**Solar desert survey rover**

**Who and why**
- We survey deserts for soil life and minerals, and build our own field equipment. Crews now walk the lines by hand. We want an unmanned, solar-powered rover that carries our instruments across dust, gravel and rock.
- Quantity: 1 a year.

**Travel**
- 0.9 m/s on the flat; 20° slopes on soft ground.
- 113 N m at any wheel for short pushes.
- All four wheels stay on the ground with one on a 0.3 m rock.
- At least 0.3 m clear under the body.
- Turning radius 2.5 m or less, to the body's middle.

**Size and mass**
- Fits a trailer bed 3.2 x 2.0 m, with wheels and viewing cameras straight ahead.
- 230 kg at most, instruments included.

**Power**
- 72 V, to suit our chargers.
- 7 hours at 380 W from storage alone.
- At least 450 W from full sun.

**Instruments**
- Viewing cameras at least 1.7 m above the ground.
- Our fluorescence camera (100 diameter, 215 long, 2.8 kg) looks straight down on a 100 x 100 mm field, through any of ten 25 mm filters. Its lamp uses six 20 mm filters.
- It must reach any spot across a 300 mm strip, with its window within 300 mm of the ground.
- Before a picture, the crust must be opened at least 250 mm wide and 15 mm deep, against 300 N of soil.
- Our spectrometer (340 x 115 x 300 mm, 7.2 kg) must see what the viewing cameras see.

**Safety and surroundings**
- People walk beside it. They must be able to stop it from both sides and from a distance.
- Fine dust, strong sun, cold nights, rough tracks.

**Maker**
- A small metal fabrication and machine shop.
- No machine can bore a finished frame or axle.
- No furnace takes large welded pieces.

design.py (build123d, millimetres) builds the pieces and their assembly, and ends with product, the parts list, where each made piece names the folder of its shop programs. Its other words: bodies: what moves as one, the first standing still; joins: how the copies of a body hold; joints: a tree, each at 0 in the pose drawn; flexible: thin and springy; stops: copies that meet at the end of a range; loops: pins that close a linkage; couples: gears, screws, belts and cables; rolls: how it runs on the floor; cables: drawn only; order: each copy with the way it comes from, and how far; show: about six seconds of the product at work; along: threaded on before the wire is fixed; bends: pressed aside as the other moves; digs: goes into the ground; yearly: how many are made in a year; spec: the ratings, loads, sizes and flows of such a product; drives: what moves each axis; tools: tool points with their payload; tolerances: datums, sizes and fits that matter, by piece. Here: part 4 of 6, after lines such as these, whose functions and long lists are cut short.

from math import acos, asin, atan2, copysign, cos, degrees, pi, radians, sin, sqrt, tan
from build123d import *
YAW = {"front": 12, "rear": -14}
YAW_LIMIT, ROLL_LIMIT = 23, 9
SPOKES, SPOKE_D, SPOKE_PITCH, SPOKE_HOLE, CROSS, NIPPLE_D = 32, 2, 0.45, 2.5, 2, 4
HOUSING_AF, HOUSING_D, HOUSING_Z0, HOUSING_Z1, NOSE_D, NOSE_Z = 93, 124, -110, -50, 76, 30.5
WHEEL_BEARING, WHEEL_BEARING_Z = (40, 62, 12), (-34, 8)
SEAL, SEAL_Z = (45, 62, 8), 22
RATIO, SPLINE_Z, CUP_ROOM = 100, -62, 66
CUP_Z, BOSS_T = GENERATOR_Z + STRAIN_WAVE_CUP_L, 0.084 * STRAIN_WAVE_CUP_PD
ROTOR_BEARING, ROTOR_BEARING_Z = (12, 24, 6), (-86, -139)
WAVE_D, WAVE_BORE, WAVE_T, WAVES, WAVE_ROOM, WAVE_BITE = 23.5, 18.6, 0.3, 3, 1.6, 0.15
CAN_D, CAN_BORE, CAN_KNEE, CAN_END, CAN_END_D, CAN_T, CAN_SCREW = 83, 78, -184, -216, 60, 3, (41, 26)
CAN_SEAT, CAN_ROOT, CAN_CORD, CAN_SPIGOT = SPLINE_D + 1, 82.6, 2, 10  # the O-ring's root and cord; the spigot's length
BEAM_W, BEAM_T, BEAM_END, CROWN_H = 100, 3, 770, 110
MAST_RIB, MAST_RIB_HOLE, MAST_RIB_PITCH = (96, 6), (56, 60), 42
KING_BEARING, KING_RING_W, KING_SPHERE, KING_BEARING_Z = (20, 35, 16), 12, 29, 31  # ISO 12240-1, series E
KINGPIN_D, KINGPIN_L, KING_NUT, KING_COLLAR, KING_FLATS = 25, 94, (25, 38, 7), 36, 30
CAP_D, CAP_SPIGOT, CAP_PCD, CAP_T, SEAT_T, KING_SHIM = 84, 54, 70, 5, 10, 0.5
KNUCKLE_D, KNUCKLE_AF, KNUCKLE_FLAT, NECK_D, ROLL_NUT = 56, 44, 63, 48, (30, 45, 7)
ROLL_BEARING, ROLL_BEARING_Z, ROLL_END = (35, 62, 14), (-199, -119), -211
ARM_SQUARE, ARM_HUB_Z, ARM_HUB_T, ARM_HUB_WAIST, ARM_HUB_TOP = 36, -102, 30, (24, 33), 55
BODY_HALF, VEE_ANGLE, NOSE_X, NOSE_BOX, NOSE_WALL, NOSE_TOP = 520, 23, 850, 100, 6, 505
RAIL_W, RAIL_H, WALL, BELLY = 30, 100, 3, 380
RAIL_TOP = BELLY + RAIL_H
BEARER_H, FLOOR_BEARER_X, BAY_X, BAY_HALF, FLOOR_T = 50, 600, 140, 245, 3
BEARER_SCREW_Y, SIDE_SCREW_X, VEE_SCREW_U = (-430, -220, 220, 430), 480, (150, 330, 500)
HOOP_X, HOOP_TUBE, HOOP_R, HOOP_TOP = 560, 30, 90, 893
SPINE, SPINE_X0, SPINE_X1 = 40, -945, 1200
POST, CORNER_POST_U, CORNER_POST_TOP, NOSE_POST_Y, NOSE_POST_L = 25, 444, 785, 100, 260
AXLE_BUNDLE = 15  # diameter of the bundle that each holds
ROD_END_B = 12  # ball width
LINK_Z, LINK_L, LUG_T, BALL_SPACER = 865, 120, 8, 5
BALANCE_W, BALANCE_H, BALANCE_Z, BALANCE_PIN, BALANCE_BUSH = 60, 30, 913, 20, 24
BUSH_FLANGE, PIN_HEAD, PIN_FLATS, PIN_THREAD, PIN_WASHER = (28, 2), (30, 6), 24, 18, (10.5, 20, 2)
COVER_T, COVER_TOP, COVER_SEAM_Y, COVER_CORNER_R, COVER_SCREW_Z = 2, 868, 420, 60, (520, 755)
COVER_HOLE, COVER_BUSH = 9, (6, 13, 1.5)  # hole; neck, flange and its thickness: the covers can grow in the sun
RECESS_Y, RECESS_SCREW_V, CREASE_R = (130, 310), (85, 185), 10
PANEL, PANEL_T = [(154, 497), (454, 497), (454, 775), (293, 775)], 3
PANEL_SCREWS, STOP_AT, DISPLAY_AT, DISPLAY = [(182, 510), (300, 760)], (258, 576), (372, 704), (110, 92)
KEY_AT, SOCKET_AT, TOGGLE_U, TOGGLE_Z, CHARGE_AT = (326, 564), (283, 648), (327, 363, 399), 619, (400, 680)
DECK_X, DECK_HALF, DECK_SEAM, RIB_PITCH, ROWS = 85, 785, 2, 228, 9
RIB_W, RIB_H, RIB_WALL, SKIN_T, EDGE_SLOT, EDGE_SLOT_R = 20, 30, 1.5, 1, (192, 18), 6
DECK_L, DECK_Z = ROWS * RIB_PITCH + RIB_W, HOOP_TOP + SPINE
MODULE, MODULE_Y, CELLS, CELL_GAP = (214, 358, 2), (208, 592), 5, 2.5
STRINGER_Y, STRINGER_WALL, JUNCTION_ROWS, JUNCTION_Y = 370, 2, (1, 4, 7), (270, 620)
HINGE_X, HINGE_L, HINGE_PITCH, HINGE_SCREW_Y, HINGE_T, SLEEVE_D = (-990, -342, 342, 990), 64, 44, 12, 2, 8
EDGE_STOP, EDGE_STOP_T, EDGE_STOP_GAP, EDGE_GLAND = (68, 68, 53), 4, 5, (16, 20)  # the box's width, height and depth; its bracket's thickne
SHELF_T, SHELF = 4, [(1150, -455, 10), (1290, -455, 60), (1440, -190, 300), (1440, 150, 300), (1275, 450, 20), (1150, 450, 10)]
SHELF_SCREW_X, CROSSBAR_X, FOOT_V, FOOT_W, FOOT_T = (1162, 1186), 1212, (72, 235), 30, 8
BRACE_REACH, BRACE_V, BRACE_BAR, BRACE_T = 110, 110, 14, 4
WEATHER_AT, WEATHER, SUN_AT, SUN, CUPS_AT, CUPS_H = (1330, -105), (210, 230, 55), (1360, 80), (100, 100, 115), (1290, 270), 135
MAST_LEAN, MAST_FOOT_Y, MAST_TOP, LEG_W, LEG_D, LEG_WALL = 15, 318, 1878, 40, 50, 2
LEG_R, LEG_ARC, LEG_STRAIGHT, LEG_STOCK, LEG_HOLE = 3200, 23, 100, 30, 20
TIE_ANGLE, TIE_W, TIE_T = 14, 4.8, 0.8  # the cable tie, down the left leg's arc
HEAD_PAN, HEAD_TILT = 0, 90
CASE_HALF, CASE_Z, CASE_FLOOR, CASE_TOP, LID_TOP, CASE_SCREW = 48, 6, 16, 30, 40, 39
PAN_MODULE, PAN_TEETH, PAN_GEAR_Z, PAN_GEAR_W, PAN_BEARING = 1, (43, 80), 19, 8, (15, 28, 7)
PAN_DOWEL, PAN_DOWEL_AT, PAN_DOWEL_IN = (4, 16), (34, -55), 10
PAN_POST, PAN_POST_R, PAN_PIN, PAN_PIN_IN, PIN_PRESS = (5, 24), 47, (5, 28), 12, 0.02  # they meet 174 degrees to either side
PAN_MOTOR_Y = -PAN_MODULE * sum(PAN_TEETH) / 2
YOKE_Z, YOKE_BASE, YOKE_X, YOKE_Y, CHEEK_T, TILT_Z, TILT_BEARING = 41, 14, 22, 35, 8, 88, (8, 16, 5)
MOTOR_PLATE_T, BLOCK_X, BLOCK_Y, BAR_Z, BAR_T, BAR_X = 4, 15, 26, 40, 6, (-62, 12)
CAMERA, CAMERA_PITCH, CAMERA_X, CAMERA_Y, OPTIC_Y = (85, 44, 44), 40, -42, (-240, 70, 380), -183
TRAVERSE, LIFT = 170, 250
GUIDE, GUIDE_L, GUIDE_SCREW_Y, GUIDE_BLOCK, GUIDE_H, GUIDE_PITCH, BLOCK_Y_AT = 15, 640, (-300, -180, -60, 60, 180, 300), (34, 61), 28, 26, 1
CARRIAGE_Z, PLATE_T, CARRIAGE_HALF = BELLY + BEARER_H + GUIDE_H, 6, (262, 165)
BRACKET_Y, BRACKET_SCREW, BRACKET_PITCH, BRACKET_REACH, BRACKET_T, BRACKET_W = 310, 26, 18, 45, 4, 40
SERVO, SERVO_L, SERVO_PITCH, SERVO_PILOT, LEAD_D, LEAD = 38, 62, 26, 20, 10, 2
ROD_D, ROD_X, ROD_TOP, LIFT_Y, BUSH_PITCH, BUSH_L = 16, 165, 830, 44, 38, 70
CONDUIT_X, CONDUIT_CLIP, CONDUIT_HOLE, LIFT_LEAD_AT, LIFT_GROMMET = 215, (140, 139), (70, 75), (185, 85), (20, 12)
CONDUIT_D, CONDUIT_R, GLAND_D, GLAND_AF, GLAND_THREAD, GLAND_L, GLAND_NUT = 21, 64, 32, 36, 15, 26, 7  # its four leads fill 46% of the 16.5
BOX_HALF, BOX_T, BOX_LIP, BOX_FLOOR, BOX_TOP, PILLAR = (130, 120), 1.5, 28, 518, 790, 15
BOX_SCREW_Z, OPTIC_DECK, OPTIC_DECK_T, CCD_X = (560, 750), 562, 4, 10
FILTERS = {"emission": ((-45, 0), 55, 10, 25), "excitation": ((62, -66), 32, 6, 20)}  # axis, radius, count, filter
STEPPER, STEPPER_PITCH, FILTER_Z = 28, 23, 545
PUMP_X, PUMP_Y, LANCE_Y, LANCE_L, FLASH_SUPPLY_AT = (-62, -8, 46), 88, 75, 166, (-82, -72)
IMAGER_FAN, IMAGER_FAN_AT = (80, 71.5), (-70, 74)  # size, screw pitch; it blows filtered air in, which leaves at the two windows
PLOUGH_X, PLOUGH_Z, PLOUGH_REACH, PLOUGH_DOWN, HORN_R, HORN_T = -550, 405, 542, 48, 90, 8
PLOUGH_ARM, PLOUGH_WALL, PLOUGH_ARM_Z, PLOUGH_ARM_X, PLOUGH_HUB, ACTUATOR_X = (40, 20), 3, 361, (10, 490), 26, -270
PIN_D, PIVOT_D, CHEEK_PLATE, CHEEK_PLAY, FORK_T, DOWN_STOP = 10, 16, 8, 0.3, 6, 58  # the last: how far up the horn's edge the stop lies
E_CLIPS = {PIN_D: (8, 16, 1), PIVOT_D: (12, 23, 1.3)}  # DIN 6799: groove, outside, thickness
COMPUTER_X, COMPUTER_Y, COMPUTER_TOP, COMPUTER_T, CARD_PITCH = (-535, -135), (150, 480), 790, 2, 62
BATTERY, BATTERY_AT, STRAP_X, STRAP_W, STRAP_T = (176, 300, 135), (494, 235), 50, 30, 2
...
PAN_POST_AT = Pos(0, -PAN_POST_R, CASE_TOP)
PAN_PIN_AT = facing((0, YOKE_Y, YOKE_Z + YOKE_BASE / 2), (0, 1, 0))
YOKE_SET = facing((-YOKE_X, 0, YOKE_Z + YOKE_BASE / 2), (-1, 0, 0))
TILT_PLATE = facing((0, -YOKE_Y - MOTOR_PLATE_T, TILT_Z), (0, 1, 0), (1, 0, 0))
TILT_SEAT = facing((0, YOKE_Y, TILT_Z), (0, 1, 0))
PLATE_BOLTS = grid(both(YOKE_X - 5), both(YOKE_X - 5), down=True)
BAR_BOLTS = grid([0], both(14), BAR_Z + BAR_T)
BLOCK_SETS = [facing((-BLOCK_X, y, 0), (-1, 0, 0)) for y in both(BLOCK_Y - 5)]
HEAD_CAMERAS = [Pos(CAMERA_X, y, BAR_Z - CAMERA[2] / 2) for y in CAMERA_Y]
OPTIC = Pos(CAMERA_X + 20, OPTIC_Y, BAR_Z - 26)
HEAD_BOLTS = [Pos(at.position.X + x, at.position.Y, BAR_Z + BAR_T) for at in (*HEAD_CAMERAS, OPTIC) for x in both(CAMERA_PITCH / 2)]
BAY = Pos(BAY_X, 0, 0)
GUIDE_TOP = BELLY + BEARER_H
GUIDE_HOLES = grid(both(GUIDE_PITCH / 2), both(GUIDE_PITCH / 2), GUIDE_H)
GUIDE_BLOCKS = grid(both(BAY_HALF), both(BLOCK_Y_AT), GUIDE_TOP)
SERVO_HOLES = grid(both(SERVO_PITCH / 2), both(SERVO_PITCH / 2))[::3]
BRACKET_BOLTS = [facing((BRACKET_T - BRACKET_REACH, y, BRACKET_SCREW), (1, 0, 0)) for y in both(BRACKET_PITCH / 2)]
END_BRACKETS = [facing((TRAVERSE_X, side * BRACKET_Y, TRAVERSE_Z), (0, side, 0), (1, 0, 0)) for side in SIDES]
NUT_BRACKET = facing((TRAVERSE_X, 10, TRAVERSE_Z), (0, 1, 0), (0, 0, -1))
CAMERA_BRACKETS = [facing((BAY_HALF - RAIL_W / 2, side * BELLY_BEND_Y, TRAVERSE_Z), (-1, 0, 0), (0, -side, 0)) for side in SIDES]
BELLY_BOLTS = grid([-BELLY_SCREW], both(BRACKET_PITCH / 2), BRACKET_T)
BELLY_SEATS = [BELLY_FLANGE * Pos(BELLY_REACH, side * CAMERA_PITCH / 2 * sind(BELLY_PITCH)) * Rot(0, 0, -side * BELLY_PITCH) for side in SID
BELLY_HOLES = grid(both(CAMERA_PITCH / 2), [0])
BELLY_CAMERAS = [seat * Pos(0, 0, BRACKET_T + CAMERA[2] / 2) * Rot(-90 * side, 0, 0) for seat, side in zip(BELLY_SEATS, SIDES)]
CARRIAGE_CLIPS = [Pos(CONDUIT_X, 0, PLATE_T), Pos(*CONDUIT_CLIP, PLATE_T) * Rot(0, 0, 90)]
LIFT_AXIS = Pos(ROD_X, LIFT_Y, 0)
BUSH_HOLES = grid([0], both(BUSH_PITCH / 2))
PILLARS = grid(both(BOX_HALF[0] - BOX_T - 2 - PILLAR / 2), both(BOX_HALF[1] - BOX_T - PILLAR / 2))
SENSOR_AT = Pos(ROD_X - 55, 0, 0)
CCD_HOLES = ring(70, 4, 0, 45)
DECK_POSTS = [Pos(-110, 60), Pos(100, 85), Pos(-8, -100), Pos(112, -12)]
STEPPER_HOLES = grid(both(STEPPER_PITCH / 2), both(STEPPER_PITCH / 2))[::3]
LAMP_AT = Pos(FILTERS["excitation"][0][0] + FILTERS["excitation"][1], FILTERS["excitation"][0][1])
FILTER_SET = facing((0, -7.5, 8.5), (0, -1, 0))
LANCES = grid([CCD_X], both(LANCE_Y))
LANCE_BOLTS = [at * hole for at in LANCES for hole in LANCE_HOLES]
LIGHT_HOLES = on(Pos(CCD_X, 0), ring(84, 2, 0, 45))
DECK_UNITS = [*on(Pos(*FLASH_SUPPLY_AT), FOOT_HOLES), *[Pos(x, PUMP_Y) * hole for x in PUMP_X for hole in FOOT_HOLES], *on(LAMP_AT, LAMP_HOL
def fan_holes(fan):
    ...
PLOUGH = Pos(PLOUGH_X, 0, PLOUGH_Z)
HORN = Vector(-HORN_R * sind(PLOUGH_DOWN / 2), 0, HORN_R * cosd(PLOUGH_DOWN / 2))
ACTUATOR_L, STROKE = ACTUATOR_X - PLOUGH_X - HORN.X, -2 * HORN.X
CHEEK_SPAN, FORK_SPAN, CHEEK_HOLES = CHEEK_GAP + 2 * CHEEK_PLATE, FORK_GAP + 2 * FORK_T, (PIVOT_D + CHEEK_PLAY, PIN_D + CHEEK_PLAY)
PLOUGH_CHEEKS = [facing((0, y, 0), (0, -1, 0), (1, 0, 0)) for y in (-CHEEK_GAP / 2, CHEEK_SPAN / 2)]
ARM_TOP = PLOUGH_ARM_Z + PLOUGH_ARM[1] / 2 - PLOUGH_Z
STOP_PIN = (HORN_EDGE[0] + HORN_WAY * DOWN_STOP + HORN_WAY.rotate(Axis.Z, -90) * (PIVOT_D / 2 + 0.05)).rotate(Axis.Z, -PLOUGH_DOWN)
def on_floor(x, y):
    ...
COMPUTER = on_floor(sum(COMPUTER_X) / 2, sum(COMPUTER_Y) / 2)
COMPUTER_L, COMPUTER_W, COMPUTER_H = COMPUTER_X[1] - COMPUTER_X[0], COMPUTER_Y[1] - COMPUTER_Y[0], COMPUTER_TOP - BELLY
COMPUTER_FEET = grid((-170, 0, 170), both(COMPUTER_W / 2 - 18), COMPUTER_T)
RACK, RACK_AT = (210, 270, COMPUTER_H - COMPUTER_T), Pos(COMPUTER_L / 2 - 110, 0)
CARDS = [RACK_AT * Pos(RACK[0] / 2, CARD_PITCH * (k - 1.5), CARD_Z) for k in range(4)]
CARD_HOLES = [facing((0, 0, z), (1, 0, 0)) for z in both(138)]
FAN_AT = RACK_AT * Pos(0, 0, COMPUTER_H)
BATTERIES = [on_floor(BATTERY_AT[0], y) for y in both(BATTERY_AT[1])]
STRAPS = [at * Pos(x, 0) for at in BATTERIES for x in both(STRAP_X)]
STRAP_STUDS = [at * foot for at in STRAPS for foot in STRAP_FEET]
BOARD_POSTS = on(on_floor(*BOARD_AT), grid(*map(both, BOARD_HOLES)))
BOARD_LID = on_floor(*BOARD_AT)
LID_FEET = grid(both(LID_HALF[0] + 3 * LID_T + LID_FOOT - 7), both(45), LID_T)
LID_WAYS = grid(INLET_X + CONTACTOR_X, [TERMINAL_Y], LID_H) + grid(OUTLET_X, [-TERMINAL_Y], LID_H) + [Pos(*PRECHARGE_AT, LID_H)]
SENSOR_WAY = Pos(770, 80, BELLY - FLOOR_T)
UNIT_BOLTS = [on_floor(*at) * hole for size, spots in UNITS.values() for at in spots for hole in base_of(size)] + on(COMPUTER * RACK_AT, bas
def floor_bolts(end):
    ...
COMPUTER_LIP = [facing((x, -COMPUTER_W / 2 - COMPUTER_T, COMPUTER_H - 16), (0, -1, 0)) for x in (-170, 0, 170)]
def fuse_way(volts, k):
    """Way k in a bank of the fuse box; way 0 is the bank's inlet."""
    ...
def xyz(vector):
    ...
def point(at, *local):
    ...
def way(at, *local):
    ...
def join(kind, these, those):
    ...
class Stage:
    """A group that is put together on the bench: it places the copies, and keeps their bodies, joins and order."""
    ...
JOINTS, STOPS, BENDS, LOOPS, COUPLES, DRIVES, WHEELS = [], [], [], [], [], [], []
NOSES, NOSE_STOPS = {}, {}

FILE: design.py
def joint(name, kind, carrier, body, at, axis, **words):
    JOINTS.append({"name": name, "type": kind, "on": carrier, "moves": body, "at": point(at, 0, 0, 0), "axis": way(at, *axis), **words})


def build_wheel(name, at):
    wheel = Stage(name, name, at)
    wheel.put("Hub")
    rim = wheel.put("Rim", travel=80)
    for k in range(SPOKES):
        wheel.step(wheel.add(("Inner spoke", "Outer spoke")[k // 2 % 2], spoke_place(k)), way(at * spoke_place(k), 0, 0, -1), 110)
        wheel.put("Nipple", nipple_place(k), travel=40)
    wheel.put("Inner tube", travel=80)
    tyre = wheel.put("Tyre", travel=80, snap=rim)  # the beads are levered over the flanges, and the air holds them there
    WHEELS.append([name, tyre[0]])
    return wheel


def build_drive(wheel, axle, at):
    """Wheel bearings, reducer, motor, brake and encoder, as a cartridge for the axle's end."""
    rotor, out, back = wheel + " rotor", (0, 0, 1), (0, 0, -1)
    drive = Stage(wheel + " drive", axle, at)
    housing = drive.put("Drive housing")
    outer = drive.bearing(6908, Pos(0, 0, WHEEL_BEARING_Z[1]), out, wheel, axle)
    drive.put("Wheel seal", Pos(0, 0, SEAL_Z), press=housing)
    shaft = drive.put("Wheel shaft", travel=90, body=wheel)
    drive.put("Wheel bearing spacer", come=back, travel=130, body=wheel)
    inner = drive.bearing(6908, Pos(0, 0, WHEEL_BEARING_Z[0]), back, wheel, axle, 100)
    join("press", outer[0] + inner[0], shaft)
    join("press", outer[1] + inner[1], housing)
    drive.put("Drive dowel", DOWELS, back, 90, wheel, press=shaft)
    drive.put("Preload disc", come=back, travel=90, body=wheel)
    drive.put("Friction shim", Pos(0, 0, CUP_Z), back, 90, wheel)
    drive.put("Circular spline", Rot(0, 0, 15) * REDUCER_AT)
    cup = drive.put("Flexspline", REDUCER_AT, travel=80, body=wheel)
    drive.put("Flexspline ring", Pos(0, 0, CUP_Z - BOSS_T - 3), back, 80, wheel)
    drive.screws(4, 25, BOSS_BOLTS, body=wheel)

    motor = Stage(wheel + " motor", axle, at)
    case = motor.put("Motor housing")
    stator = motor.put("Motor stator", glue=case)
    armature = Stage(rotor, rotor, at)
    spindle = armature.put("Rotor shaft")
    magnets = armature.put("Motor rotor", glue=spindle)
    rear = armature.bearing(6901, Pos(0, 0, ROTOR_BEARING_Z[1]), back, rotor, axle)
    motor.put("Wave spring", Pos(0, 0, ROTOR_BEARING_Z[1] - WAVE_ROOM), travel=70)
    motor.fit(armature, out, 110)
    end = Stage(wheel + " shield", axle, at)
    shield = end.put("Motor shield")
    front = end.bearing(6901, Pos(0, 0, ROTOR_BEARING_Z[0]), back, rotor, axle, 20)
    end.put("Bearing retainer", come=back, travel=20)
    end.screws(3, 8, RETAINER_BOLTS, True)
    motor.fit(end, out, 40)
    join("press", front[0] + rear[0], spindle)
    join("press", front[1], shield)
    motor.put("Drive key", DRIVE_KEYS[0], body=rotor, press=spindle)
    motor.path((0, 4, 0), (0, 0, 30))
    motor.put("Drive key", DRIVE_KEYS[1], travel=70, body=rotor, press=spindle)
    generator = motor.put("Wave generator", REDUCER_AT, out, body=rotor)
    motor.put("End washer", Pos(0, 0, SPLINE_Z), body=rotor)
    motor.screws(4, 8, [Pos(0, 0, SPLINE_Z + 1.2)], body=rotor)
    motor.unit({"Brake body": axle, "Brake disc": rotor}, Pos(), back)
    motor.screws(3, 40, BRAKE_BOLTS)
    motor.unit({"Encoder body": axle, "Encoder disc": rotor}, Pos(), back)
    motor.put("Set screw M3x5", ENCODER_SET, body=rotor)
    motor.screws(3, 20, ENCODER_BOLTS)
    drive.fit(motor, back, 70)
    drive.screws(4, 40, SPLINE_BOLTS)
    can = Stage(wheel + " can", axle, at)
    can.put("Motor can")
    can.put("Can seal", Pos(0, 0, HOUSING_Z0 + CAN_SPIGOT / 2), travel=12)
    drive.fit(can, back, 110)
    drive.screws(3, 10, CAN_BOLTS)
    lid = Stage(wheel + " can lid", axle, at)
    lid.put("Can lid")
    lid.put("Lid seal", Pos(0, 0, CAN_KNEE + CAN_SPIGOT / 2), travel=12)
    lid.put("Drive socket", CAN_SOCKET)
    lid.put("Panel nut 22", Pos(0, 0, CAN_END + CAN_T))
    lid.put("Inner plug", CAN_SOCKET, out)
    drive.fit(lid, back, 40)
    drive.screws(3, 12, CAN_LID_BOLTS)
    for bolt in CAN_LID_BOLTS:
        drive.put("Lock nut M3", bolt * Pos(0, 0, -2 * CAN_T) * FLIP)
        drive.path((0, 0, 8), (0, copysign(40, bolt.position.Y), 0))
    drive.put("Drive plug", CAN_SOCKET, travel=20)
    drive.put("Housing shim", HOUSING_SHIMS, travel=30)

    axis = (0, 0, copysign(1, -way(at, 0, 0, 1)[1]))  # forward is positive on every wheel
    joint(wheel, "hinge", axle, wheel, at, axis)
    joint(rotor, "hinge", axle, rotor, at, axis)
    COUPLES.append({"follows": rotor, "drive": wheel, "ratio": -RATIO, "between": generator + cup, "unit": True})
    DRIVES.append({"joint": wheel, "by": stator + magnets, "rated": 87, "peak": 157, "speed": 192, "brake": True})
    return drive


def fit_clip(stage, d, at, length=8, button=False):
    band, liner = ("Conduit clip", "Conduit liner") if d == CONDUIT_D else ("Cable clip", "Clip liner")
    stage.unit({band: stage.body, liner: stage.body}, at, travel=12)
    stage.screws(5, length, [at * clip_screw(d) * Pos(0, 0, CLIP_LEGS)], button)


def build_frame():
    """TIG welded in a jig."""
    frame = Stage("frame", "chassis")
    across = Rot(0, 0, 90)
    rails = frame.put("Side rail", Pos(0, BODY_HALF - RAIL_W / 2, BELLY + RAIL_H / 2))
    level = BELLY + BEARER_H / 2
    bearers = frame.put("Floor bearer", [Pos(x, 0, level) * across for x in both(FLOOR_BEARER_X)])
    bearers += frame.put("Bay bearer", [Pos(BAY_X + side * BAY_HALF, 0, level) * Rot(0, 0, -90 * side) for side in SIDES])
    rails += frame.put("Side rail", Rot(0, 0, 180) * Pos(0, BODY_HALF - RAIL_W / 2, BELLY + RAIL_H / 2), (0, -1, 0))
    join("weld", bearers, rails)
    frame.put("Plough cheek", PLOUGH_CHEEKS, (0, 0, 1), weld=[bearers[0], bearers[2]])
    nuts = [(5, grid(both(SIDE_SCREW_X), [y], BELLY, down=True), [rail]) for y, rail in zip(both(RAIL_W / 2 - BODY_HALF), rails)]
    nuts += [(5, grid([x], BEARER_SCREW_Y, BELLY, down=True), [bearer]) for x, bearer in zip((*both(FLOOR_BEARER_X), BAY_X - BAY_HALF, BAY_X + BAY_HALF), bearers)]
    for x, brackets, bolts, bearer in zip(both(BAY_HALF), (END_BRACKETS, CAMERA_BRACKETS), (BRACKET_BOLTS, BELLY_BOLTS), bearers[2:]):
        nuts += [(4, on(BAY, grid([x], GUIDE_SCREW_Y, GUIDE_TOP) + [at * bolt for at in brackets for bolt in lifted(bolts, -BRACKET_T)]), [bearer])]
    for end, at in ENDS.items():
        vees = {side: frame.put(("Left", "Right")[side > 0] + " vee rail", at * VEE_RAILS[side], (0, 0, 1), 110, weld=[rails[(side > 0) == (end == "front")]]) for side in SIDES}
        NOSES[end] = frame.put("Nose box", at * NOSE, (0, 0, 1), 130, weld=vees[-1] + vees[1])
        NOSE_STOPS[end] = frame.put("Roll stop", on(at, ROLL_STOPS), weld=NOSES[end])
        for side in SIDES:
            frame.put("Buffer boss", at * YAW_BUFFERS[side > 0], weld=vees[side])
            corner = frame.put("Corner post", at * VEES[side] * Pos(side * CORNER_POST_U, (CORNER_POST_TOP + RAIL_TOP) / 2, -COVER_T - POST / 2) * Rot(0, 0, 90), (0, 0, 1), weld=vees[side])
            post = frame.put("Nose post", at * RECESS * facing((side * NOSE_POST_Y, NOSE_POST_V, -COVER_T - POST / 2), (1, 0, 0), (0, 1, 0)), (0, 0, 1), weld=vees[side])
            nuts += [(5, on(at, VEE_FLOOR_BOLTS[side]), vees[side]), (5, on(at * RECESS, grid([side * NOSE_POST_Y], RECESS_SCREW_V, -COVER_T)), post)]
            nuts += [(4, on(at * VEES[side], grid([side * CORNER_POST_U], COVER_SCREW_Z, -COVER_T)), corner)]
    hoops = frame.put("End hoop", [Pos(x, 0, 0) for x in both(HOOP_X)], weld=rails) + frame.put("Middle hoop", weld=rails)
    frame.put("Hoop boss", Pos(0, LINK_L, HOOP_TOP), weld=hoops[-1:])
    spine = frame.put("Spine", SPINE_AT, weld=hoops)
    nuts += [(4, on(Pos(x, 0, 0), lifted(HOOP_COVER_BOLTS, -COVER_T)), [hoop]) for x, hoop in zip((*both(HOOP_X), 0), hoops)]
    for d, places, wall in nuts + [(d, places, spine) for d, places in SPINE_NUTS.items()]:
        frame.rivet_nuts(d, places, wall)
    for clip in (at * clip for at in ENDS.values() for clip in CABLE_CLIPS):
        fit_clip(frame, AXLE_BUNDLE, clip * clip_screw(AXLE_BUNDLE).inverse())
    return frame


def fit_flange(beam, end, piece, cap):
    flange = Stage(f"{end} {piece.split()[-2].lower()} flange", beam.body, beam.at)
    plate = flange.put(piece)
    flange.put("Kingpin seat", cap, way(cap, 0, 0, -1), weld=plate)
    beam.fit(flange, way(cap, 0, 0, 1), 60)
    return plate


def build_beam(end):
    """TIG welded in a jig, the bottom flange last; the front one carries the mast."""
    beam = Stage(end + " beam", end + " axle", AXLES[end])
    top = fit_flange(beam, end, end.capitalize() + " top flange", CAPS[0])
    web = beam.put("Inner web", Pos(-BEAM_W / 2, 0, 0), (-1, 0, 0), weld=top)
    if end == "rear":
        beam.put("Web rib", [beam_top(y) * facing((BEAM_T - BEAM_W / 2, 0, 1 - CROWN_H / 2), (0, 1, 0), (1, 0, 0)) for y in both(WEB_RIB_Y)], (1, 0, 0), 100, weld=web)
    webs = web + beam.put("Outer web", Pos(BEAM_W / 2 - BEAM_T, 0, 0), (1, 0, 0), weld=top)
    if end == "front":
        for y in (side * (MAST_FOOT_Y + dy) for side in SIDES for dy in both(MAST_RIB_PITCH / 2)):
            beam.put("Mast rib", beam_top(y) * facing((0, 0, -BEAM_T), (0, -1, 0), (1, 0, 0)), way(beam_top(y), 0, 0, -1), 120, weld=top + webs)
    join("weld", webs, fit_flange(beam, end, "Bottom flange", CAPS[1]))
    if end == "front":
        build_mast(beam, top)
    return beam, web


def fit_pivot(rover, end):
    """The roll shaft in its cartridge, with the upright on its square."""
    at, body, out, back = ENDS[end], end + " pivot", way(ENDS[end], 1, 0, 0), way(ENDS[end], -1, 0, 0)
    roll = at * ROLL
    cartridge = rover.put("Roll cartridge", roll, back, 115, glue=NOSES[end])
    outer = rover.bearing(6007, roll * Pos(0, 0, ROLL_BEARING_Z[1]), out, body, "chassis")
    arm = Stage(end + " upright", body, at)
    hub = arm.put("Upright hub", ROLL * Pos(0, 0, ARM_HUB_Z) * Rot(0, 0, 90))
    upright = arm.put("Upright", UPRIGHT, (0, 0, 1), weld=hub)
    arm.put("Upright lug", facing((LINK_X + ROD_END_B / 2 + BALL_SPACER, 0, LINK_Z), (1, 0, 0), (0, 0, -1)), (0, 0, 1), weld=upright)
    spindle = Stage(end + " roll shaft", body, roll)
    shaft = spindle.put("Roll shaft")
    spindle.fit(arm, (0, 0, -1), 150)
    spindle.put("Roll collar", Pos(0, 0, ROLL_BEARING_Z[1] + ROLL_BEARING[2]), (0, 0, -1), 120)
    coupling = spindle.put("Sensor coupling", Pos(0, 0, ROLL_END), (0, 0, -1), press=shaft)
    rover.fit(spindle, out, 130)
    rover.put("Roll bearing spacer", roll * Pos(0, 0, ROLL_BEARING_Z[0] + ROLL_BEARING[2]), back, 100, body)
    inner = rover.bearing(6007, roll * Pos(0, 0, ROLL_BEARING_Z[0]), back, body, "chassis")
    join("press", outer[0] + inner[0], shaft)
    join("press", outer[1] + inner[1], cartridge)
    rover.put("Roll nut", roll * Pos(0, 0, ROLL_BEARING_Z[0] - ROLL_NUT[2]), back, body=body)
    rover.put("Sensor cap", roll, back)
    rover.screws(6, 30, on(roll, CARTRIDGE_BOLTS))
    join("press", rover.unit({"Potentiometer body": "chassis", "Potentiometer shaft": body}, roll * Pos(0, 0, SENSOR_FACE) * FLIP)[1], coupling)
    joint(end + " roll", "hinge", "chassis", body, Pos(roll.position), (1, 0, 0), range=[-ROLL_LIMIT, ROLL_LIMIT], holds_by="load")  # the ground sets it, and the linkage ties it to the other axle
    STOPS.extend({"joint": end + " roll", "at": limit, "between": [*hub, stop]} for limit, stop in zip(both(ROLL_LIMIT), NOSE_STOPS[end]))


def fit_axle(rover, end):
    at, axle, pivot = AXLES[end], end + " axle", end + " pivot"
    buffers = rover.put("Yaw buffer", on(ENDS[end], YAW_BUFFERS))
    beam, web = build_beam(end)
    rover.fit(beam, way(at, 1, 0, 0), 120)
    kingpin = Stage(end + " kingpin", pivot, at)
    pin = kingpin.put("Kingpin")
    coupling = kingpin.put("Sensor coupling", FLIP * Pos(0, 0, KINGPIN_L / 2 - 10), press=pin)
    rover.fit(kingpin, (0, 0, -1), 110)
    rover.put("Kingpin nut", at * Pos(0, 0, KNUCKLE_AF / 2), body=pivot)
    for cap, name in zip(on(at, CAPS), ("upper", "lower")):
        lid = Stage(f"{end} {name} cap", axle, cap)
        housing = lid.put("Kingpin cap")
        lid.put("Kingpin shim", Pos(0, 0, KING_RING_Z + KING_RING_W), (0, 0, -1), 30)
        rings = lid.unit({"Kingpin bearing ball": pivot, "Kingpin bearing ring": axle}, Pos(0, 0, KING_RING_Z + KING_RING_W / 2), (0, 0, -1), 30)
        join("press", rings[1], housing)
        rover.fit(lid, way(cap, 0, 0, 1), 40)
        rover.screws(5, 16, on(cap, CAP_BOLTS), True, axle)
    rover.put("Grommet", on(at, GROMMETS), body=axle)
    rover.put("Cap plug", at * Pos(0, 0, CROWN_H / 2 + CAP_T), body=axle)
    join("press", rover.unit({"Potentiometer body": axle, "Potentiometer shaft": pivot}, at * FLIP * Pos(0, 0, CROWN_H / 2 + CAP_T))[1], coupling)
    limits = [-YAW_LIMIT - YAW[end], YAW_LIMIT - YAW[end]]
    joint(end + " yaw", "hinge", pivot, axle, at, (0, 0, 1), range=limits, holds_by="load")  # the speeds of its two wheels steer it; it squeezes a buffer by 3 at each end
    STOPS.extend({"joint": end + " yaw", "at": limit, "between": [*web, buffer]} for limit, buffer in zip(limits, buffers))
    for hub in on(at, HUBS):
        wheel = f"{end} {'right' if hub.position.Y > 0 else 'left'} wheel"
        rover.fit(build_drive(wheel, axle, hub), way(hub, 0, 0, 1), 220)
        rover.fit(build_wheel(wheel, hub), way(hub, 0, 0, 1), 100)
        rover.screws(6, 16, on(hub, HUB_BOLTS), True, wheel)
    rover.screws(5, 12, on(at, BEAM_BOLTS), True, axle)


def fit_linkage(rover):
    """The uprights push the ends of a beam that swivels beside the spine, so that the axles roll equally and opposite"""
    at = Pos(0, LINK_L, BALANCE_Z)
    buffers = rover.put("Roll buffer", ROLL_BUFFERS)
    balance = Stage("balance beam", "balance beam", at)
    beam = balance.put("Balance beam")
    boss = balance.put("Balance boss", weld=beam)
    balance.put("Balance lug", [facing((side * BALANCE_HALF, 0, LINK_Z - BALANCE_Z), (side, 0, 0), (0, 0, 1)) for side in SIDES], weld=beam)
    balance.put("Balance bush", [cap * Pos(0, 0, BUSH_FACE) for cap in CAPS], press=boss)
    rover.fit(balance, (0, 0, 1), 120)
    rover.put("Balance pin", Pos(0, LINK_L, HOOP_TOP), travel=100)
    for piece, drop in (("Washer M10", 0), ("Lock nut M10", PIN_WASHER[2])):
        rover.put(piece, Pos(0, LINK_L, HOOP_TOP - HOOP_TUBE - drop) * FLIP)
        rover.path((0, 0, drop - PIN_THREAD), (-70, 0, 0), (0, 600, 0))
    joint("balance", "hinge", "chassis", "balance beam", at, (0, 0, 1), range=sorted(both(round(SWING, 2))))
    BENDS.extend([buffer, *beam] for buffer in buffers)  # they cushion the last of the roll
    for end, side in zip(ENDS, SIDES):
        name, x = end + " link", side * LINK_X
        link = Stage(name, name, facing((x, LINK_L / 2, LINK_Z), (0, 1, 0), (0, 0, 1)))
        link.put("Link sleeve")
        for cap, carrier in zip(CAPS, ("balance beam", end + " pivot")):
            link.put("Thin nut M8", cap * Pos(0, 0, LINK_L / 2 - 28))
            link.unit({"Rod end body": name, "Rod end ball": carrier}, cap * Pos(0, 0, LINK_L / 2))
        rover.fit(link, (0, 1, 0), 220)
        for y, out, carrier in ((0, -side, end + " pivot"), (LINK_L, side, "balance beam")):
            ball = facing((x, y, LINK_Z), (out, 0, 0))
            rover.put("Ball spacer", ball * Pos(0, 0, -ROD_END_B / 2 - BALL_SPACER), (0, 1 if y else -1, 0), 80, carrier)
            rover.screws(8, 25, [ball * Pos(0, 0, ROD_END_B / 2)], body=carrier)
        joint(name, "ball", end + " pivot", name, Pos(x, 0, LINK_Z), (0, 1, 0), range=[-13, 13])
        LOOPS.append({"between": [name, "balance beam"], "at": [x, LINK_L, LINK_Z], "axis": [1, 0, 0], "type": "ball"})


def build_mast(beam, flange):
    legs = [beam.put(name + " mast leg", LEGS, (0, 0, 1), weld=flange)[0] for name in ("Left", "Right")]
    join("weld", legs[:1], legs[1:])
    beam.put("Sun shade", LEGS, way(LEGS, 1, 0, 0), 170, weld=legs)
    beam.put("Mast cap", HEAD, weld=legs)
    beam.put("Mast grommet", on(LEGS, leg_holes(-1) + leg_holes(1)), travel=20)
    beam.put("Mast tie", LEGS * Pos(0, LEG_W / 2 + LEG_R, -LEG_STRAIGHT) * Rot(TIE_ANGLE, 0, 0) * Pos(0, -LEG_R), tie=legs[:1])
    beam.steps[-1] = {"put": beam.steps[-1]["put"], "in_place": "tied"}


def fit_camera(stage, at, come, body=None):
    parts = [stage.add(piece, at * place, body) for piece, place in
             (("Camera", Pos()), ("Lens", facing((CAMERA[0] / 2, 0, 0), (1, 0, 0))), ("Camera foot", Pos(0, 0, -CAMERA[2] / 2)))]
    stage.step(sum(parts, []), way(stage.at, *come), 50)


def fit_head(rover):
    at, axle, up = AXLES["front"] * HEAD, "front axle", (0, 0, 1)
    pan = at * Rot(0, 0, HEAD_PAN)
    tilt = pan * Pos(0, 0, TILT_Z) * Rot(0, HEAD_TILT, 0)
    base = Stage("pan drive", axle, at)
    case = base.put("Pan case")
    base.put("Pan dowel", lifted(PAN_DOWELS, -PAN_DOWEL_IN), travel=20, press=case)
    keyed = Stage("pan motor", "pan pinion", at * PAN_MOTOR * Rot(0, 0, 180))
    motor, spindle = keyed.unit({"Gearmotor": axle, "Gearmotor shaft": "pan pinion"}, Pos())
    keyed.put("Motor key", MOTOR_KEYSEAT, press=spindle)
    base.fit(keyed, (0, 0, -1))
    base.screws(3, 10, lifted(on(PAN_MOTOR, GEARMOTOR_HOLES), PAN_RECESS - CASE_Z))
    pinion = base.put("Pan pinion", Pos(0, PAN_MOTOR_Y, PAN_GEAR_Z) * Rot(0, 0, -90), body="pan pinion", press=spindle)
    lower = base.bearing(6902, Pos(0, 0, PAN_SEAT_Z), up, "pan", axle)
    geared = Stage("pan shaft", "pan", pan)
    shaft = geared.put("Pan shaft")
    geared.put("Pan key", PAN_KEYSEATS[0], press=shaft)
    wheel = geared.put("Pan wheel", Pos(0, 0, PAN_GEAR_Z), press=shaft)
    base.fit(geared)
    upper = base.bearing(6902, Pos(0, 0, CASE_TOP), up, "pan", axle)
    join("press", lower[0] + upper[0], shaft)
    join("press", lower[1], case)
    lid = base.put("Pan lid")
    join("press", upper[1], lid)
    base.put("Pan stop post", PAN_POST_AT, travel=20, press=lid)
    base.put("Pan key", Rot(0, 0, HEAD_PAN) * PAN_KEYSEATS[1], body="pan", press=shaft)
    rover.fit(base, up, 130)
    rover.screws(4, 40, on(at, CASE_BOLTS), body=axle)

    yoke = Stage("yoke", "pan", pan)
    fork = yoke.put("Yoke")
    yoke.put("Pan stop pin", PAN_PIN_AT * Pos(0, 0, -PAN_PIN_IN), travel=20, press=fork)
    yoke.put("Tilt block", pan.inverse() * tilt, up, body="tilt")
    drive = Stage("tilt drive", "pan", pan * TILT_PLATE)
    drive.put("Motor plate")
    clocked = Rot(0, 0, HEAD_TILT - 180)
    tilt_motor, tilt_shaft = drive.unit({"Gearmotor": "pan", "Gearmotor shaft": "tilt"}, clocked, (0, 0, -1))
    drive.put("Motor key", clocked * MOTOR_KEYSEAT, body="tilt", press=tilt_shaft)
    drive.screws(3, 8, lifted(GEARMOTOR_HOLES, MOTOR_PLATE_T), travel=30)
    yoke.fit(drive, (0, -1, 0))
    yoke.screws(3, 10, on(TILT_PLATE, PLATE_BOLTS))
    rings = yoke.bearing(688, TILT_SEAT * Pos(0, 0, -TILT_BEARING[2]), None, "tilt", "pan")
    join("press", rings[1], fork)
    yoke.put("Tilt pin", TILT_SEAT * Pos(0, 0, -24), body="tilt", press=rings[0])
    yoke.put("Set screw M4x8", within(pan, on(tilt, lifted(BLOCK_SETS, 12 - BLOCK_X))), travel=12, body="tilt")
    rover.fit(yoke, up, 40)
    rover.put("Set screw M5x12", pan * YOKE_SET * Pos(0, 0, 19 - YOKE_X), travel=16, body="pan")

    bar = Stage("camera bar", "tilt", tilt)
    bar.put("Camera bar")
    for camera in HEAD_CAMERAS:
        fit_camera(bar, camera, (0, 0, -1))
    bar.put("Spectrometer optic", OPTIC, (0, 0, -1))
    bar.screws(3, 12, HEAD_BOLTS, True)
    rover.fit(bar, way(tilt, 0, 0, 1), 90)
    rover.screws(5, 16, on(tilt, BAR_BOLTS), True, "tilt")

    legs = AXLES["front"] * LEGS
    for camera in on(legs, NAV_CAMERAS):
        fit_camera(rover, camera, way(legs, -1, 0, 0), axle)
    rover.screws(3, 10, on(legs, NAV_BOLTS), True, axle)
    joint("pan", "hinge", axle, "pan", at, up, range=[-170 - HEAD_PAN, 170 - HEAD_PAN])
    joint("pan pinion", "hinge", axle, "pan pinion", at * PAN_MOTOR, up)
    joint("tilt", "hinge", "pan", "tilt", tilt, (0, -1, 0), range=[HEAD_TILT - 90, HEAD_TILT + 20])
    COUPLES.append({"follows": "pan pinion", "drive": "pan", "ratio": -PAN_TEETH[1] / PAN_TEETH[0], "between": pinion + wheel})
    DRIVES.append({"joint": "pan", "by": motor + spindle, "rated": 6.5, "peak": 10, "speed": 53})
    DRIVES.append({"joint": "tilt", "by": tilt_motor + tilt_shaft, "rated": 4, "peak": 6, "speed": 100})
    return tilt


def screw_cover(rover, places):
    rover.put("Cover bush", places, travel=10)
    rover.screws(4, 12, lifted(places, COVER_BUSH[2]), True)


def fit_end_covers(rover):
    front = ENDS["front"]
    rover.put("Front cover", front, (-1, 0, 0), 150)
    screw_cover(rover, on(front, WING_BOLTS))
    rover.screws(5, 16, on(front, RECESS_BOLTS), True)
    rear = Stage("rear cover", "chassis")
    rear.put("Rear cover")
    for side in SIDES:
        panel = Stage(("left", "right")[side > 0] + " panel", "chassis", VEES[side])
        panel.put(panel.name.capitalize())
        fittings = [("Stop button", STOP_AT, 22), ("Panel socket", SOCKET_AT, 22) if side > 0 else ("Charge socket", CHARGE_AT, 22)]
        if side > 0:
            fittings += [("Key switch", KEY_AT, 22), *[("Toggle switch", (u, TOGGLE_Z), 12) for u in TOGGLE_U]]
            panel.put("Display", Pos(*DISPLAY_AT, PANEL_T), snap=["Right panel-1"])
        for piece, (u, z), d in fittings:
            panel.put(piece, Pos(side * u, z, PANEL_T))
            panel.put(f"Panel nut {d}", Pos(side * u, z) * FLIP)
        rear.fit(panel, way(VEES[side], 0, 0, 1), 70)
        spots = on(VEES[side], [Pos(side * u, z) for u, z in PANEL_SCREWS])
        rear.screws(4, 12, lifted(spots, PANEL_T), True)
        rear.put("Lock nut M4", [spot * Pos(0, 0, -COVER_T) * FLIP for spot in spots], travel=15)
    rover.fit(rear, (1, 0, 0), 200)
    rover.screws(4, 16, lifted(WING_BOLTS, PANEL_T), True)


def fit_tail(rover):
    tail = Stage("tail", "chassis")
    shelf = tail.put("Tail shelf", Pos(0, 0, SHELF_Z))
    bar = tail.put("Tail crossbar", Pos(CROSSBAR_X, 0, SHELF_Z - POST / 2) * Rot(0, 0, 90), (0, 0, -1), weld=shelf)
    struts = tail.put("Tail strut", [Pos(0, y, 0) * facing((STRUT_FOOT + STRUT_HEAD) / 2, (0, -1, 0), STRUT_HEAD - STRUT_FOOT) for y in both(NOSE_POST_Y)], (-1, 0, 0), weld=bar)
    feet = [tail.put("Tail foot", RECESS * Pos(y, 0, -COVER_T), (-1, 0, 0), weld=[strut])[0] for y, strut in zip(both(NOSE_POST_Y), struts)]
    for side, foot in zip(SIDES, feet):
        tail.put("Tail brace", RECESS * facing((side * (NOSE_POST_Y + FOOT_W / 2), 0, 0.5 + BRACE_T * (side < 0)), (0, 0, side), (side, 0, 0)), (0, side, 0), weld=[foot])
    tail.put("Tail boom", BOOM, way(BOOM, 0, 0, -1), weld=shelf + feet)
    for piece, spot in TAIL_UNITS.items():
        at = Pos(*spot, HOOP_TOP)
        tail.unit({piece: "chassis", **({"Weather shield": "chassis"} if spot == WEATHER_AT else {"Sun camera plug": "chassis"} if spot == SUN_AT else {})}, at)
        tail.screws(4, 12, lifted(on(at, BASE_HOLES[::3]), SHELF_T), True)
    for piece, spot in TAIL_STEMS.items():
        tail.unit({piece: "chassis", **({"Wind cups": "wind cups"} if spot == CUPS_AT else {})}, Pos(*spot, HOOP_TOP))
        tail.put("Panel nut 12", Pos(*spot, SHELF_Z) * FLIP, travel=15)
    rover.fit(tail, (1, 0, 0), 200)
    for side, bolts in zip(SIDES, (RECESS_BOLTS[:2], RECESS_BOLTS[2:])):
        rover.screws(5, 20, lifted(bolts, FOOT_T - COVER_T))
        rover.path(way(RECESS, 0, 0, 24), (0, side * 100, 0), (500, 0, 0))
    rover.screws(6, 16, grid(SHELF_SCREW_X, [0], SHELF_Z, down=True), True, travel=160)
    joint("wind cups", "hinge", "chassis", "wind cups", Pos(*CUPS_AT, HOOP_TOP + CUPS_H), (0, 0, 1), holds_by="load")

def fit_deck(rover):
    for side, turn in (("right", 0), ("left", 180)):
        at = Pos(DECK_X, 0, DECK_Z) * Rot(0, 0, turn)
        half = Stage(side + " deck", "chassis", at)
        rail = half.put("Deck rail", Pos(0, HINGE_SCREW_Y, RIB_H / 2))
        ribs = half.put("Deck rib", [Pos(x, DECK_SEAM + RIB_W + RIB_L / 2, RIB_H / 2) * Rot(0, 0, 90) for x in RIB_X], weld=rail)
        edge = half.put("Deck edge", Pos(0, DECK_HALF - RIB_W / 2, RIB_H / 2), (0, 1, 0), weld=ribs)
        k = len(RIB_X) // 2 - (turn == 0)  # the rib nearest the middle between the wheels
        stop = facing((RIB_X[k], DECK_HALF - EDGE_STOP[2], -EDGE_STOP_DROP), (0, 1, 0), (-1, 0, 0))
        half.put("Stop bracket", stop, (0, 0, -1), weld=edge + ribs[k:k + 1])
        under = Pos(0, STRINGER_Y, -SPINE / 2) * Rot(0, 0, turn)
        stringer = half.put("Deck stringer", under, (0, 0, -1), weld=ribs)
        half.rivet_nuts(4, on(under, STRINGER_NUTS), stringer)
        half.put("Crush sleeve", lifted(HINGE_BOLTS, -RIB_H - SKIN_T), travel=35, glue=rail)
        skin = half.put("Deck skin", glue=rail + ribs + edge)
        half.put("Solar module", grid(ROW_X, MODULE_Y, RIB_H + SKIN_T), glue=skin)
        half.put("Junction box", grid([ROW_X[k] for k in JUNCTION_ROWS], JUNCTION_Y, RIB_H), (0, 0, -1), glue=skin)
        half.unit({"Edge stop": "chassis", "Edge stop head": "chassis"}, stop)
        half.screws(4, 10, lifted(on(stop, EDGE_STOP_HOLES), EDGE_STOP_T), True)
        rover.fit(half, (0, 0, 1), 100)
    rover.screws(4, 12, [Pos(x, 0, HOOP_TUBE - WALL) * place for x in (-HOOP_X, 0, HOOP_X) for place in HOOP_DECK_BOLTS], travel=45)
    hinges = [Pos(DECK_X + x, 0, DECK_Z + RIB_H + SKIN_T) for x in HINGE_X]
    rover.put("Deck hinge", hinges)
    rover.screws(4, 45, [at * place for at in hinges for place in grid(both(HINGE_PITCH / 2), both(HINGE_SCREW_Y), HINGE_T)], True)
    for at in ENDS.values():
        rover.put("Side cover", at, way(at, 0, 1, 0), 150)
        screw_cover(rover, on(at, SIDE_BOLTS))


def build_imager():
    up, down = (0, 0, 1), (0, 0, -1)
    deck_top = OPTIC_DECK + OPTIC_DECK_T
    optics = Stage("optical deck", "imager", BAY)
    deck = optics.put("Optical deck", Pos(0, 0, OPTIC_DECK))
    optics.put("Lens baffle", Pos(CCD_X, 0, OPTIC_DECK), travel=30, glue=deck)
    optics.put("Lamp baffle", LAMP_AT * Pos(0, 0, OPTIC_DECK), down, 20, glue=deck)
    steppers = {which: optics.unit({"Stepper": "imager", "Stepper rotor": which + " wheel"}, Pos(*axis, deck_top)) for which, (axis, *_) in FILTERS.items()}
    optics.screws(2.5, 8, [Pos(*axis, OPTIC_DECK) * hole * FLIP for axis, *_ in FILTERS.values() for hole in STEPPER_HOLES])
    optics.put("Flash lamp", LAMP_AT * Pos(0, 0, deck_top))
    optics.put("Flash supply", Pos(*FLASH_SUPPLY_AT, deck_top))
    optics.put("Dosing pump", grid(PUMP_X, [PUMP_Y], deck_top))
    optics.screws(4, 10, on(Pos(0, 0, OPTIC_DECK), DECK_UNITS), True)
    for which, (axis, radius, count, _) in FILTERS.items():
        name = which + " wheel"
        motor, rotor = steppers[which]
        wheel = Stage(name, name, BAY * Pos(*axis, FILTER_Z))
        disc = wheel.put(name.capitalize())
        wheel.put(which.capitalize() + " filter", ring(2 * radius, count, 2), glue=disc)
        optics.fit(wheel, down, 30)
        optics.put("Set screw M3x5", Pos(*axis, FILTER_Z) * FILTER_SET, travel=120, body=name)
        joint(name, "hinge", "imager", name, wheel.at, up)
        DRIVES.append({"joint": name, "by": motor + rotor, "rated": 0.07, "peak": 0.09, "speed": 360})

    imager = Stage("imager", "imager", BAY)
    floor, under = Pos(0, 0, BOX_FLOOR + OPTIC_DECK_T), Pos(0, 0, BOX_FLOOR)
    imager.put("Port glass", under * Pos(CCD_X, 0) * FLIP, glue=imager.put("Imager floor", under))
    imager.put("Fibre bundle", under, down)
    imager.screws(4, 10, on(floor, LIGHT_HOLES), True)
    imager.put("Deck standoff", on(floor, DECK_POSTS))
    imager.screws(4, 12, [under * post * FLIP for post in DECK_POSTS], True)
    imager.fit(optics, up, 80)
    imager.screws(4, 12, on(Pos(0, 0, deck_top), DECK_POSTS), True)
    imager.put("Imager pillar", PILLARS)
    imager.screws(5, 16, [under * post * FLIP for post in PILLARS], True)
    lid, top, above = Stage("imager top", "imager", BAY), Pos(0, 0, BOX_TOP), Pos(0, 0, BOX_TOP + PLATE_T)
    lid.put("Imager top", top)
    lid.put("Imager fan", top * Pos(*IMAGER_FAN_AT) * FLIP)
    lid.put("Imager filter", above * Pos(*IMAGER_FAN_AT))
    lid.screws(4, 45, lifted(on(above * Pos(*IMAGER_FAN_AT), fan_holes(IMAGER_FAN)), FAN_FILTER_T), True)
    lid.put("Lock nut M4", lifted(on(top * Pos(*IMAGER_FAN_AT) * FLIP, fan_holes(IMAGER_FAN)), FAN_T), travel=20)
    lid.put("Conduit gland", top * Pos(*CONDUIT_HOLE), down)
    lid.put("Gland nut", above * Pos(*CONDUIT_HOLE))
    lid.put("Imager camera", top * Pos(CCD_X, 0), down)
    lid.screws(4, 12, on(above * Pos(CCD_X, 0), CCD_HOLES), True)
    bushes = on(top, grid(both(ROD_X), [0]))
    lid.put("Lift bush", bushes, down)
    lid.screws(4, 12, [bush * hole * Pos(0, 0, -6) * FLIP for bush in bushes for hole in BUSH_HOLES])
    nut = lid.put("Lift nut", above * LIFT_AXIS)
    lid.screws(3, 12, [top * LIFT_AXIS * hole * FLIP for hole in SERVO_HOLES])
    imager.fit(lid, up, 230)
    imager.screws(5, 16, on(above, PILLARS), True)
    for side in SIDES:
        face = facing((0, side * BOX_HALF[1], 0), (0, -side, 0), (side, 0, 0))
        imager.put("Imager skin", face, (0, side, 0), 130)
        imager.screws(4, 10, on(face, grid(both(PILLARS[-1].position.X), BOX_SCREW_Z, down=True)), True)
    return imager, nut


def fit_slides(rover):
    up, down = (0, 0, 1), (0, 0, -1)
    for at, seat, camera, name in zip(on(BAY, CAMERA_BRACKETS), BELLY_SEATS, BELLY_CAMERAS, ("left", "right")):
        mount = Stage(name + " belly camera", "chassis", at)
        mount.put("Camera bracket")
        fit_camera(mount, camera, way(seat, 0, 0, 1))
        mount.screws(3, 10, [seat * hole * FLIP for hole in BELLY_HOLES], True)
        rover.fit(mount, up, 140)
        rover.screws(4, 16, on(at, BELLY_BOLTS), True)
    rails = on(BAY, grid(both(BAY_HALF), [0], GUIDE_TOP))
    for rail, piece, blocks in zip(rails, ("Guide block", "Floating block"), (GUIDE_BLOCKS[:2], GUIDE_BLOCKS[2:])):  # the floating side takes up the welded frame's errors
        rover.step(rover.add("Guide rail", rail) + rover.add(piece, on(BAY, blocks), "carriage"), up, 90)
        rover.screws(4, 20, on(rail, grid([0], GUIDE_SCREW_Y, GUIDE - 5)))

    drive = Stage("traverse drive", "chassis", BAY)
    far, near = END_BRACKETS
    motor, screw = drive.unit({"Traverse motor": "chassis", "Traverse screw": "traverse screw"}, near * Pos(0, 0, BRACKET_T) * FLIP * Rot(0, 0, 90))
    drive.put("Slide bracket", near, (0, -1, 0), 660)
    drive.screws(3, 10, [near * hole * FLIP for hole in SERVO_HOLES])
    saddle = Stage("traverse nut", "carriage", BAY * NUT_BRACKET)
    saddle.put("Slide bracket")
    nut = saddle.put("Traverse nut", FLIP * Rot(0, 0, 90))
    saddle.screws(3, 10, lifted(SERVO_HOLES, BRACKET_T))
    drive.fit(saddle, (0, -1, 0), 380)
    end = Stage("traverse bearing", "chassis", BAY * far)
    end.put("Slide bracket")
    end.put("Screw bearing", FLIP * Rot(0, 0, 90))
    end.screws(3, 10, lifted(SERVO_HOLES, BRACKET_T))
    drive.fit(end, (0, -1, 0), 40)
    rover.fit(drive, down, 80)
    rover.screws(4, 16, [BAY * at * bolt for at in END_BRACKETS for bolt in BRACKET_BOLTS], True)

    carriage = Stage("carriage", "carriage", BAY)
    plate, deck = Pos(0, 0, CARRIAGE_Z), Pos(0, 0, CARRIAGE_Z + PLATE_T)
    carriage.put("Carriage", plate)
    carriage.put("Carriage grommet", deck * Pos(*LIFT_LEAD_AT), travel=20)
    for clip in on(plate, CARRIAGE_CLIPS):
        fit_clip(carriage, CONDUIT_D, clip)
    rods = carriage.put("Lift rod", on(deck, grid(both(ROD_X), [0])))
    for shaft, place in zip(rods, on(deck, grid(both(ROD_X), [0]))):
        carriage.put("Stop ring", place, travel=400, press=[shaft])
    carriage.screws(6, 16, on(plate, grid(both(ROD_X), [0], down=True)), True)
    imager, lift_nut = build_imager()
    carriage.fit(imager, up, 500)
    bridge = Pos(0, 0, ROD_TOP)
    sleeves = [carriage.put("Stop sleeve", place, glue=[shaft])[0] for shaft, place in zip(rods, on(bridge, grid(both(ROD_X), [0])))]
    top = Stage("lift bridge", "carriage", BAY * bridge)
    top.put("Lift bridge")
    top.put("Screw bearing", LIFT_AXIS * Pos(0, 0, PLATE_T))
    top.screws(3, 12, [LIFT_AXIS * hole * FLIP for hole in SERVO_HOLES])
    top.put("Home sensor", SENSOR_AT)
    top.put("Sensor nut", SENSOR_AT * Pos(0, 0, PLATE_T))
    carriage.fit(top, up, 60)
    carriage.screws(6, 16, on(bridge, grid(both(ROD_X), [0], PLATE_T)), True)
    rover.fit(carriage)
    rover.path((0, 0, 2), (HOOP_X / 2 - BAY_X, 0, 0), (0, 0, 26), (0, 800, 0))
    lift_motor, lift_screw = rover.unit({"Lift motor": "carriage", "Lift screw": "lift screw"}, BAY * plate * LIFT_AXIS, down, 480)
    rover.screws(3, 12, on(BAY * deck * LIFT_AXIS, SERVO_HOLES), body="carriage")
    rover.path((0, 0, 34), (0, 800, 0))
    rover.put("Spray lance", on(BAY * Pos(0, 0, BOX_FLOOR), LANCES), down, 160, "imager")
    rover.screws(4, 12, [BAY * Pos(0, 0, BOX_FLOOR - 8) * bolt * FLIP for bolt in LANCE_BOLTS], body="imager")
    rover.screws(4, 12, [BAY * at * hole * Pos(0, 0, PLATE_T) for at in GUIDE_BLOCKS for hole in GUIDE_HOLES], body="carriage")
    rover.screws(4, 10, on(BAY * NUT_BRACKET, BRACKET_BOLTS), True, "carriage")
    fit_clip(rover, CONDUIT_D, SPINE_CLIP, 12, True)

    joint("traverse", "slide", "chassis", "carriage", BAY * plate, (0, 1, 0), range=[-TRAVERSE, TRAVERSE])
    joint("traverse screw", "hinge", "chassis", "traverse screw", BAY * near, (0, 0, 1))
    joint("lift", "slide", "carriage", "imager", BAY * bridge, down, range=[0, LIFT])
    joint("lift screw", "hinge", "carriage", "lift screw", BAY * plate * LIFT_AXIS, up)
    STOPS.append({"joint": "lift", "at": 0, "between": ["Imager top-1", sleeves[0]]})
    STOPS.append({"joint": "lift", "at": LIFT, "between": ["Lift bush-1", "Stop ring-1"]})
    STOPS.extend({"joint": "traverse", "at": end, "between": [f"Guide block-{k + 1}", "Guide rail-1"]} for k, end in enumerate(both(TRAVERSE)))
    COUPLES.append({"follows": "traverse screw", "drive": "traverse", "ratio": -360 / LEAD, "between": screw + nut, "unit": True})
    COUPLES.append({"follows": "lift screw", "drive": "lift", "ratio": 360 / LEAD, "between": lift_screw + lift_nut, "unit": True})
    DRIVES.append({"joint": "traverse", "by": motor + screw, "rated": 200, "peak": 400, "speed": 20})
    DRIVES.append({"joint": "lift", "by": lift_motor + lift_screw, "rated": 200, "peak": 400, "speed": 20, "brake": True})


def fit_pin(rover, piece, d, span, at, body="chassis"):
    head = at * facing((0, span / 2, 0), (0, 1, 0), (0, 0, -1))
    pin = rover.put(piece, head, body=body)
    rover.path((0, span + 8, 0), (0, 0, 830 - at.position.Z), (70, 0, 0), (0, -750, 0))
    rover.put("E-clip" if d == PIN_D else "Pivot clip", head * Pos(0, 0, -span - E_CLIPS[d][2] - 0.22), (0, 0, 1), 25, body, snap=pin)
    return pin


def fit_plough(rover):
    plough = Stage("plough", "plough", PLOUGH)
    arm = plough.put("Plough arm", Pos(sum(PLOUGH_ARM_X) / 2, 0, PLOUGH_ARM_Z - PLOUGH_Z))
    horn = plough.put("Plough horn", facing((0, HORN_T / 2, 0), (0, -1, 0), (1, 0, 0)), (0, 0, 1), weld=arm)
    plough.put("Plough hub", Rot(90, 0, 0), travel=40, weld=horn)
    plough.put("Plough blade", Pos(PLOUGH_REACH, 0, ARM_TOP), (0, 0, 1), weld=arm)
    rover.fit(plough)
    rover.path((22, 0, 0), (0, 0, -150))
    fit_pin(rover, "Pivot pin", PIVOT_D, CHEEK_SPAN, PLOUGH)
    stop = fit_pin(rover, "Pivot pin", PIVOT_D, CHEEK_SPAN, PLOUGH * Pos(STOP_PIN.X, 0, STOP_PIN.Y))
    eye = Pos(ACTUATOR_X, 0, PLOUGH_Z + HORN.Z)
    body, ram = rover.unit({"Actuator body": "actuator", "Actuator rod": "actuator rod"}, eye)
    rover.path((0, 0, 300), (70, 0, 0), (0, -700, 0))
    fit_pin(rover, "Clevis pin", PIN_D, CHEEK_SPAN, eye)
    fit_pin(rover, "Shear pin", PIN_D, FORK_SPAN, PLOUGH * Pos(HORN), "actuator rod")
    joint("actuator swing", "hinge", "chassis", "actuator", eye, (0, 1, 0))
    joint("plough hinge", "hinge", "chassis", "plough", PLOUGH, (0, 1, 0))
    joint("plough", "slide", "actuator", "actuator rod", eye, (1, 0, 0), range=[0, round(STROKE, 1)])
    LOOPS.append({"between": ["actuator rod", "plough"], "at": point(PLOUGH, *HORN), "axis": [0, 1, 0]})
    STOPS.append({"joint": "plough", "at": round(STROKE, 1), "between": horn + stop})
    DRIVES.append({"joint": "plough", "by": body + ram, "rated": 2500, "peak": 3500, "speed": 4})


def fit_floors(rover):
    """Each floor takes its units on the bench and comes up from below."""
    for end, side in zip(ENDS, SIDES):
        floor = Stage(end + " floor", "chassis")
        plate = floor.put(floor.name.capitalize())
        floor.put("Grommet", ENDS[end] * SENSOR_WAY * FLIP)
        for name, (_, spots) in UNITS.items():
            if side * spots[0][0] > 0:
                floor.put(name, [on_floor(*at) for at in spots])
        if end == "front":
            box = Stage("computer box", "chassis", COMPUTER)
            box.put("Computer box end", facing((-COMPUTER_L / 2 - COMPUTER_T, 0, 0), (1, 0, 0), (0, 1, 0)), (-1, 0, 0), weld=box.put("Computer box"))
            box.put("Computer box side", come=(0, 1, 0))
            box.screws(4, 12, COMPUTER_LIP, True)
            box.put("Lock nut M4", [bolt * Pos(0, 0, -2 * COMPUTER_T) * FLIP for bolt in COMPUTER_LIP], travel=20)
            feet = on(COMPUTER, COMPUTER_FEET)
            floor.put("Clinch stud M4", lifted(feet, -COMPUTER_T - FLOOR_T) + lifted(on(BOARD_LID, LID_FEET), -LID_T - FLOOR_T), (0, 0, -1), press=plate)
            floor.fit(box)
            floor.put("Lock nut M4", feet, travel=20)
            floor.put("Card rack", COMPUTER * RACK_AT, (1, 0, 0), 230)
            floor.put("Fan", COMPUTER * FAN_AT)
            floor.put("Fan filter", COMPUTER * FAN_AT * Pos(0, 0, FAN_T))
            floor.screws(4, 45, lifted(on(COMPUTER * FAN_AT, fan_holes(FAN)), FAN_T + FAN_FILTER_T), True)
            floor.put("Board standoff", BOARD_POSTS)
            floor.screws(3, 8, [post * FLIP * Pos(0, 0, FLOOR_T) for post in BOARD_POSTS], True)
            floor.put("Power board", on_floor(*BOARD_AT) * Pos(0, 0, STANDOFF_H))
            floor.screws(3, 8, lifted(BOARD_POSTS, STANDOFF_H + BOARD[2]))
            cover = Stage("board cover", "chassis", BOARD_LID)
            cover.put("Board cover")
            cover.put("Board grommet", LID_WAYS, travel=20)
            floor.fit(cover, travel=90)
            floor.put("Lock nut M4", on(BOARD_LID, LID_FEET), travel=20)
        else:
            floor.put("Clinch stud M5", lifted(STRAP_STUDS, -STRAP_T - FLOOR_T), (0, 0, -1), press=plate)
        floor.screws(4, 10, [bolt * Pos(0, 0, FLOOR_T) for bolt in UNIT_BOLTS if side * bolt.position.X > 0], True)
        rover.fit(floor, (0, 0, -1), 450)
        rover.screws(5, 16, lifted(floor_bolts(end), FLOOR_T), True)


def fit_cards(rover):
    """Through the open side, and into the rack from the imager's bay."""
    way_in = (345, 0, 0), (0, 0, 30), (0, 700, 0)
    for name, card in zip(("Computer card", "Computer card", "Localiser card", "Motion card"), on(COMPUTER, CARDS)):
        rover.put(name, card)
        rover.path(*way_in)
        rover.screws(3, 8, lifted(on(card, CARD_HOLES), 2.5))
        rover.path(*way_in)


def fit_batteries(rover):
    """Over the side rail, between the imager and the end hoop."""
    way_in = (0, 0, 200), (-60, 0, 0), (0, 1100, 0)
    for k, at in enumerate(BATTERIES):
        pack = Stage(f"battery {k + 1}", "chassis", at)
        pack.put("Battery pad", grid(both(STRAP_X), [0]), glue=pack.put("Battery"))
        rover.fit(pack)
        rover.path(*way_in)
    rover.put("Battery strap", STRAPS)
    rover.path(*way_in)
    rover.put("Lock nut M5", STRAP_STUDS)
    rover.path(*way_in)


ROVER = Stage("rover", "chassis")
ROVER.fit(build_frame())
fit_end_covers(ROVER)
for end in ENDS:
    fit_pivot(ROVER, end)
fit_slides(ROVER)
fit_linkage(ROVER)
fit_floors(ROVER)
fit_plough(ROVER)
fit_cards(ROVER)
fit_batteries(ROVER)
fit_tail(ROVER)
for end in ENDS:
    fit_axle(ROVER, end)
TILT = fit_head(ROVER)
fit_deck(ROVER)


CABLES, TAKEN = [], {}


def cable(d, *points, finish="black rubber"):
    """Points are (x, y, z) on the chassis, or (body, (x, y, z))."""
    bodies = [p[0] if isinstance(p[0], str) else "chassis" for p in points]
    spots = [Vector(*(p[1] if isinstance(p[0], str) else p)) for p in points]
    legs = [(b - a).normalized() for a, b in zip(spots, spots[1:])]
    headings = [(u + v).normalized() for u, v in zip([legs[0], *legs], [*legs, legs[-1]])]
    CABLES.append({"d": d, "finish": finish, "through": [[body, xyz(p), xyz(u)] for body, p, u in zip(bodies, spots, headings)]})


def take(name):
    TAKEN[name] = TAKEN.get(name, -1) + 1
    return TAKEN[name]


def route(at, *points, body="chassis"):
    return [(body, point(at, *p)) for p in points]


def lane(name):
    """The next free place in a bundle."""
    k = take(name)
    return route(Pos(0, LANE_PITCH * (k % 3), LANE_PITCH * (k // 3)), *LANES[name])


def plug(at, body="chassis", reach=30):
    """Arrives down the z of `at`."""
    return route(at, (0, 0, reach), (0, 0, 0), body=body)


def socket(name, k=0):
    """The next free place on the socket of a cased unit."""
    (_, width, height), spots = UNITS[name]
    n = take((name, k))
    return plug(on_floor(*spots[k]) * Pos(9 + 10 * (n % 2), 7 * (0, 1, -1, 2, -2, 3, -3)[n // 2], height), reach=40)


def card(k):
    """The next free plug on card k: 0 autonomy, 1 science, 2 localiser, 3 motion."""
    n = take(k)
    return plug(COMPUTER * CARDS[k] * facing((12, -10, -80 + 50 * (n % 4) + 8 * (0, 1, -1, 1.6)[n // 4]), (1, 0, 0)), reach=36)


def fuse_terminal(volts, k):
    return plug(on_floor(*UNITS["Fuse box"][1][0]) * fuse_way(volts, k) * Pos(0, 0, 6), reach=60)


def fused(volts, load):
    """Up from the load's own fuse."""
    return fuse_terminal(volts, 1 + list(FUSES[volts]).index(load))[::-1]


OVER_UNITS = [(-180, -300, 620), (-160, -120, 670), (-95, 80, 690)]  # from the fuse box toward the rack


def terminal(x, y):
    """Down through the board's cover."""
    return route(BOARD_LID * Pos(x, y), (0, copysign(8, y), LID_H + 50), (0, 0, LID_H + 12), (0, 0, LID_H - 12), (0, 0, STANDOFF_H + BOARD[2]))
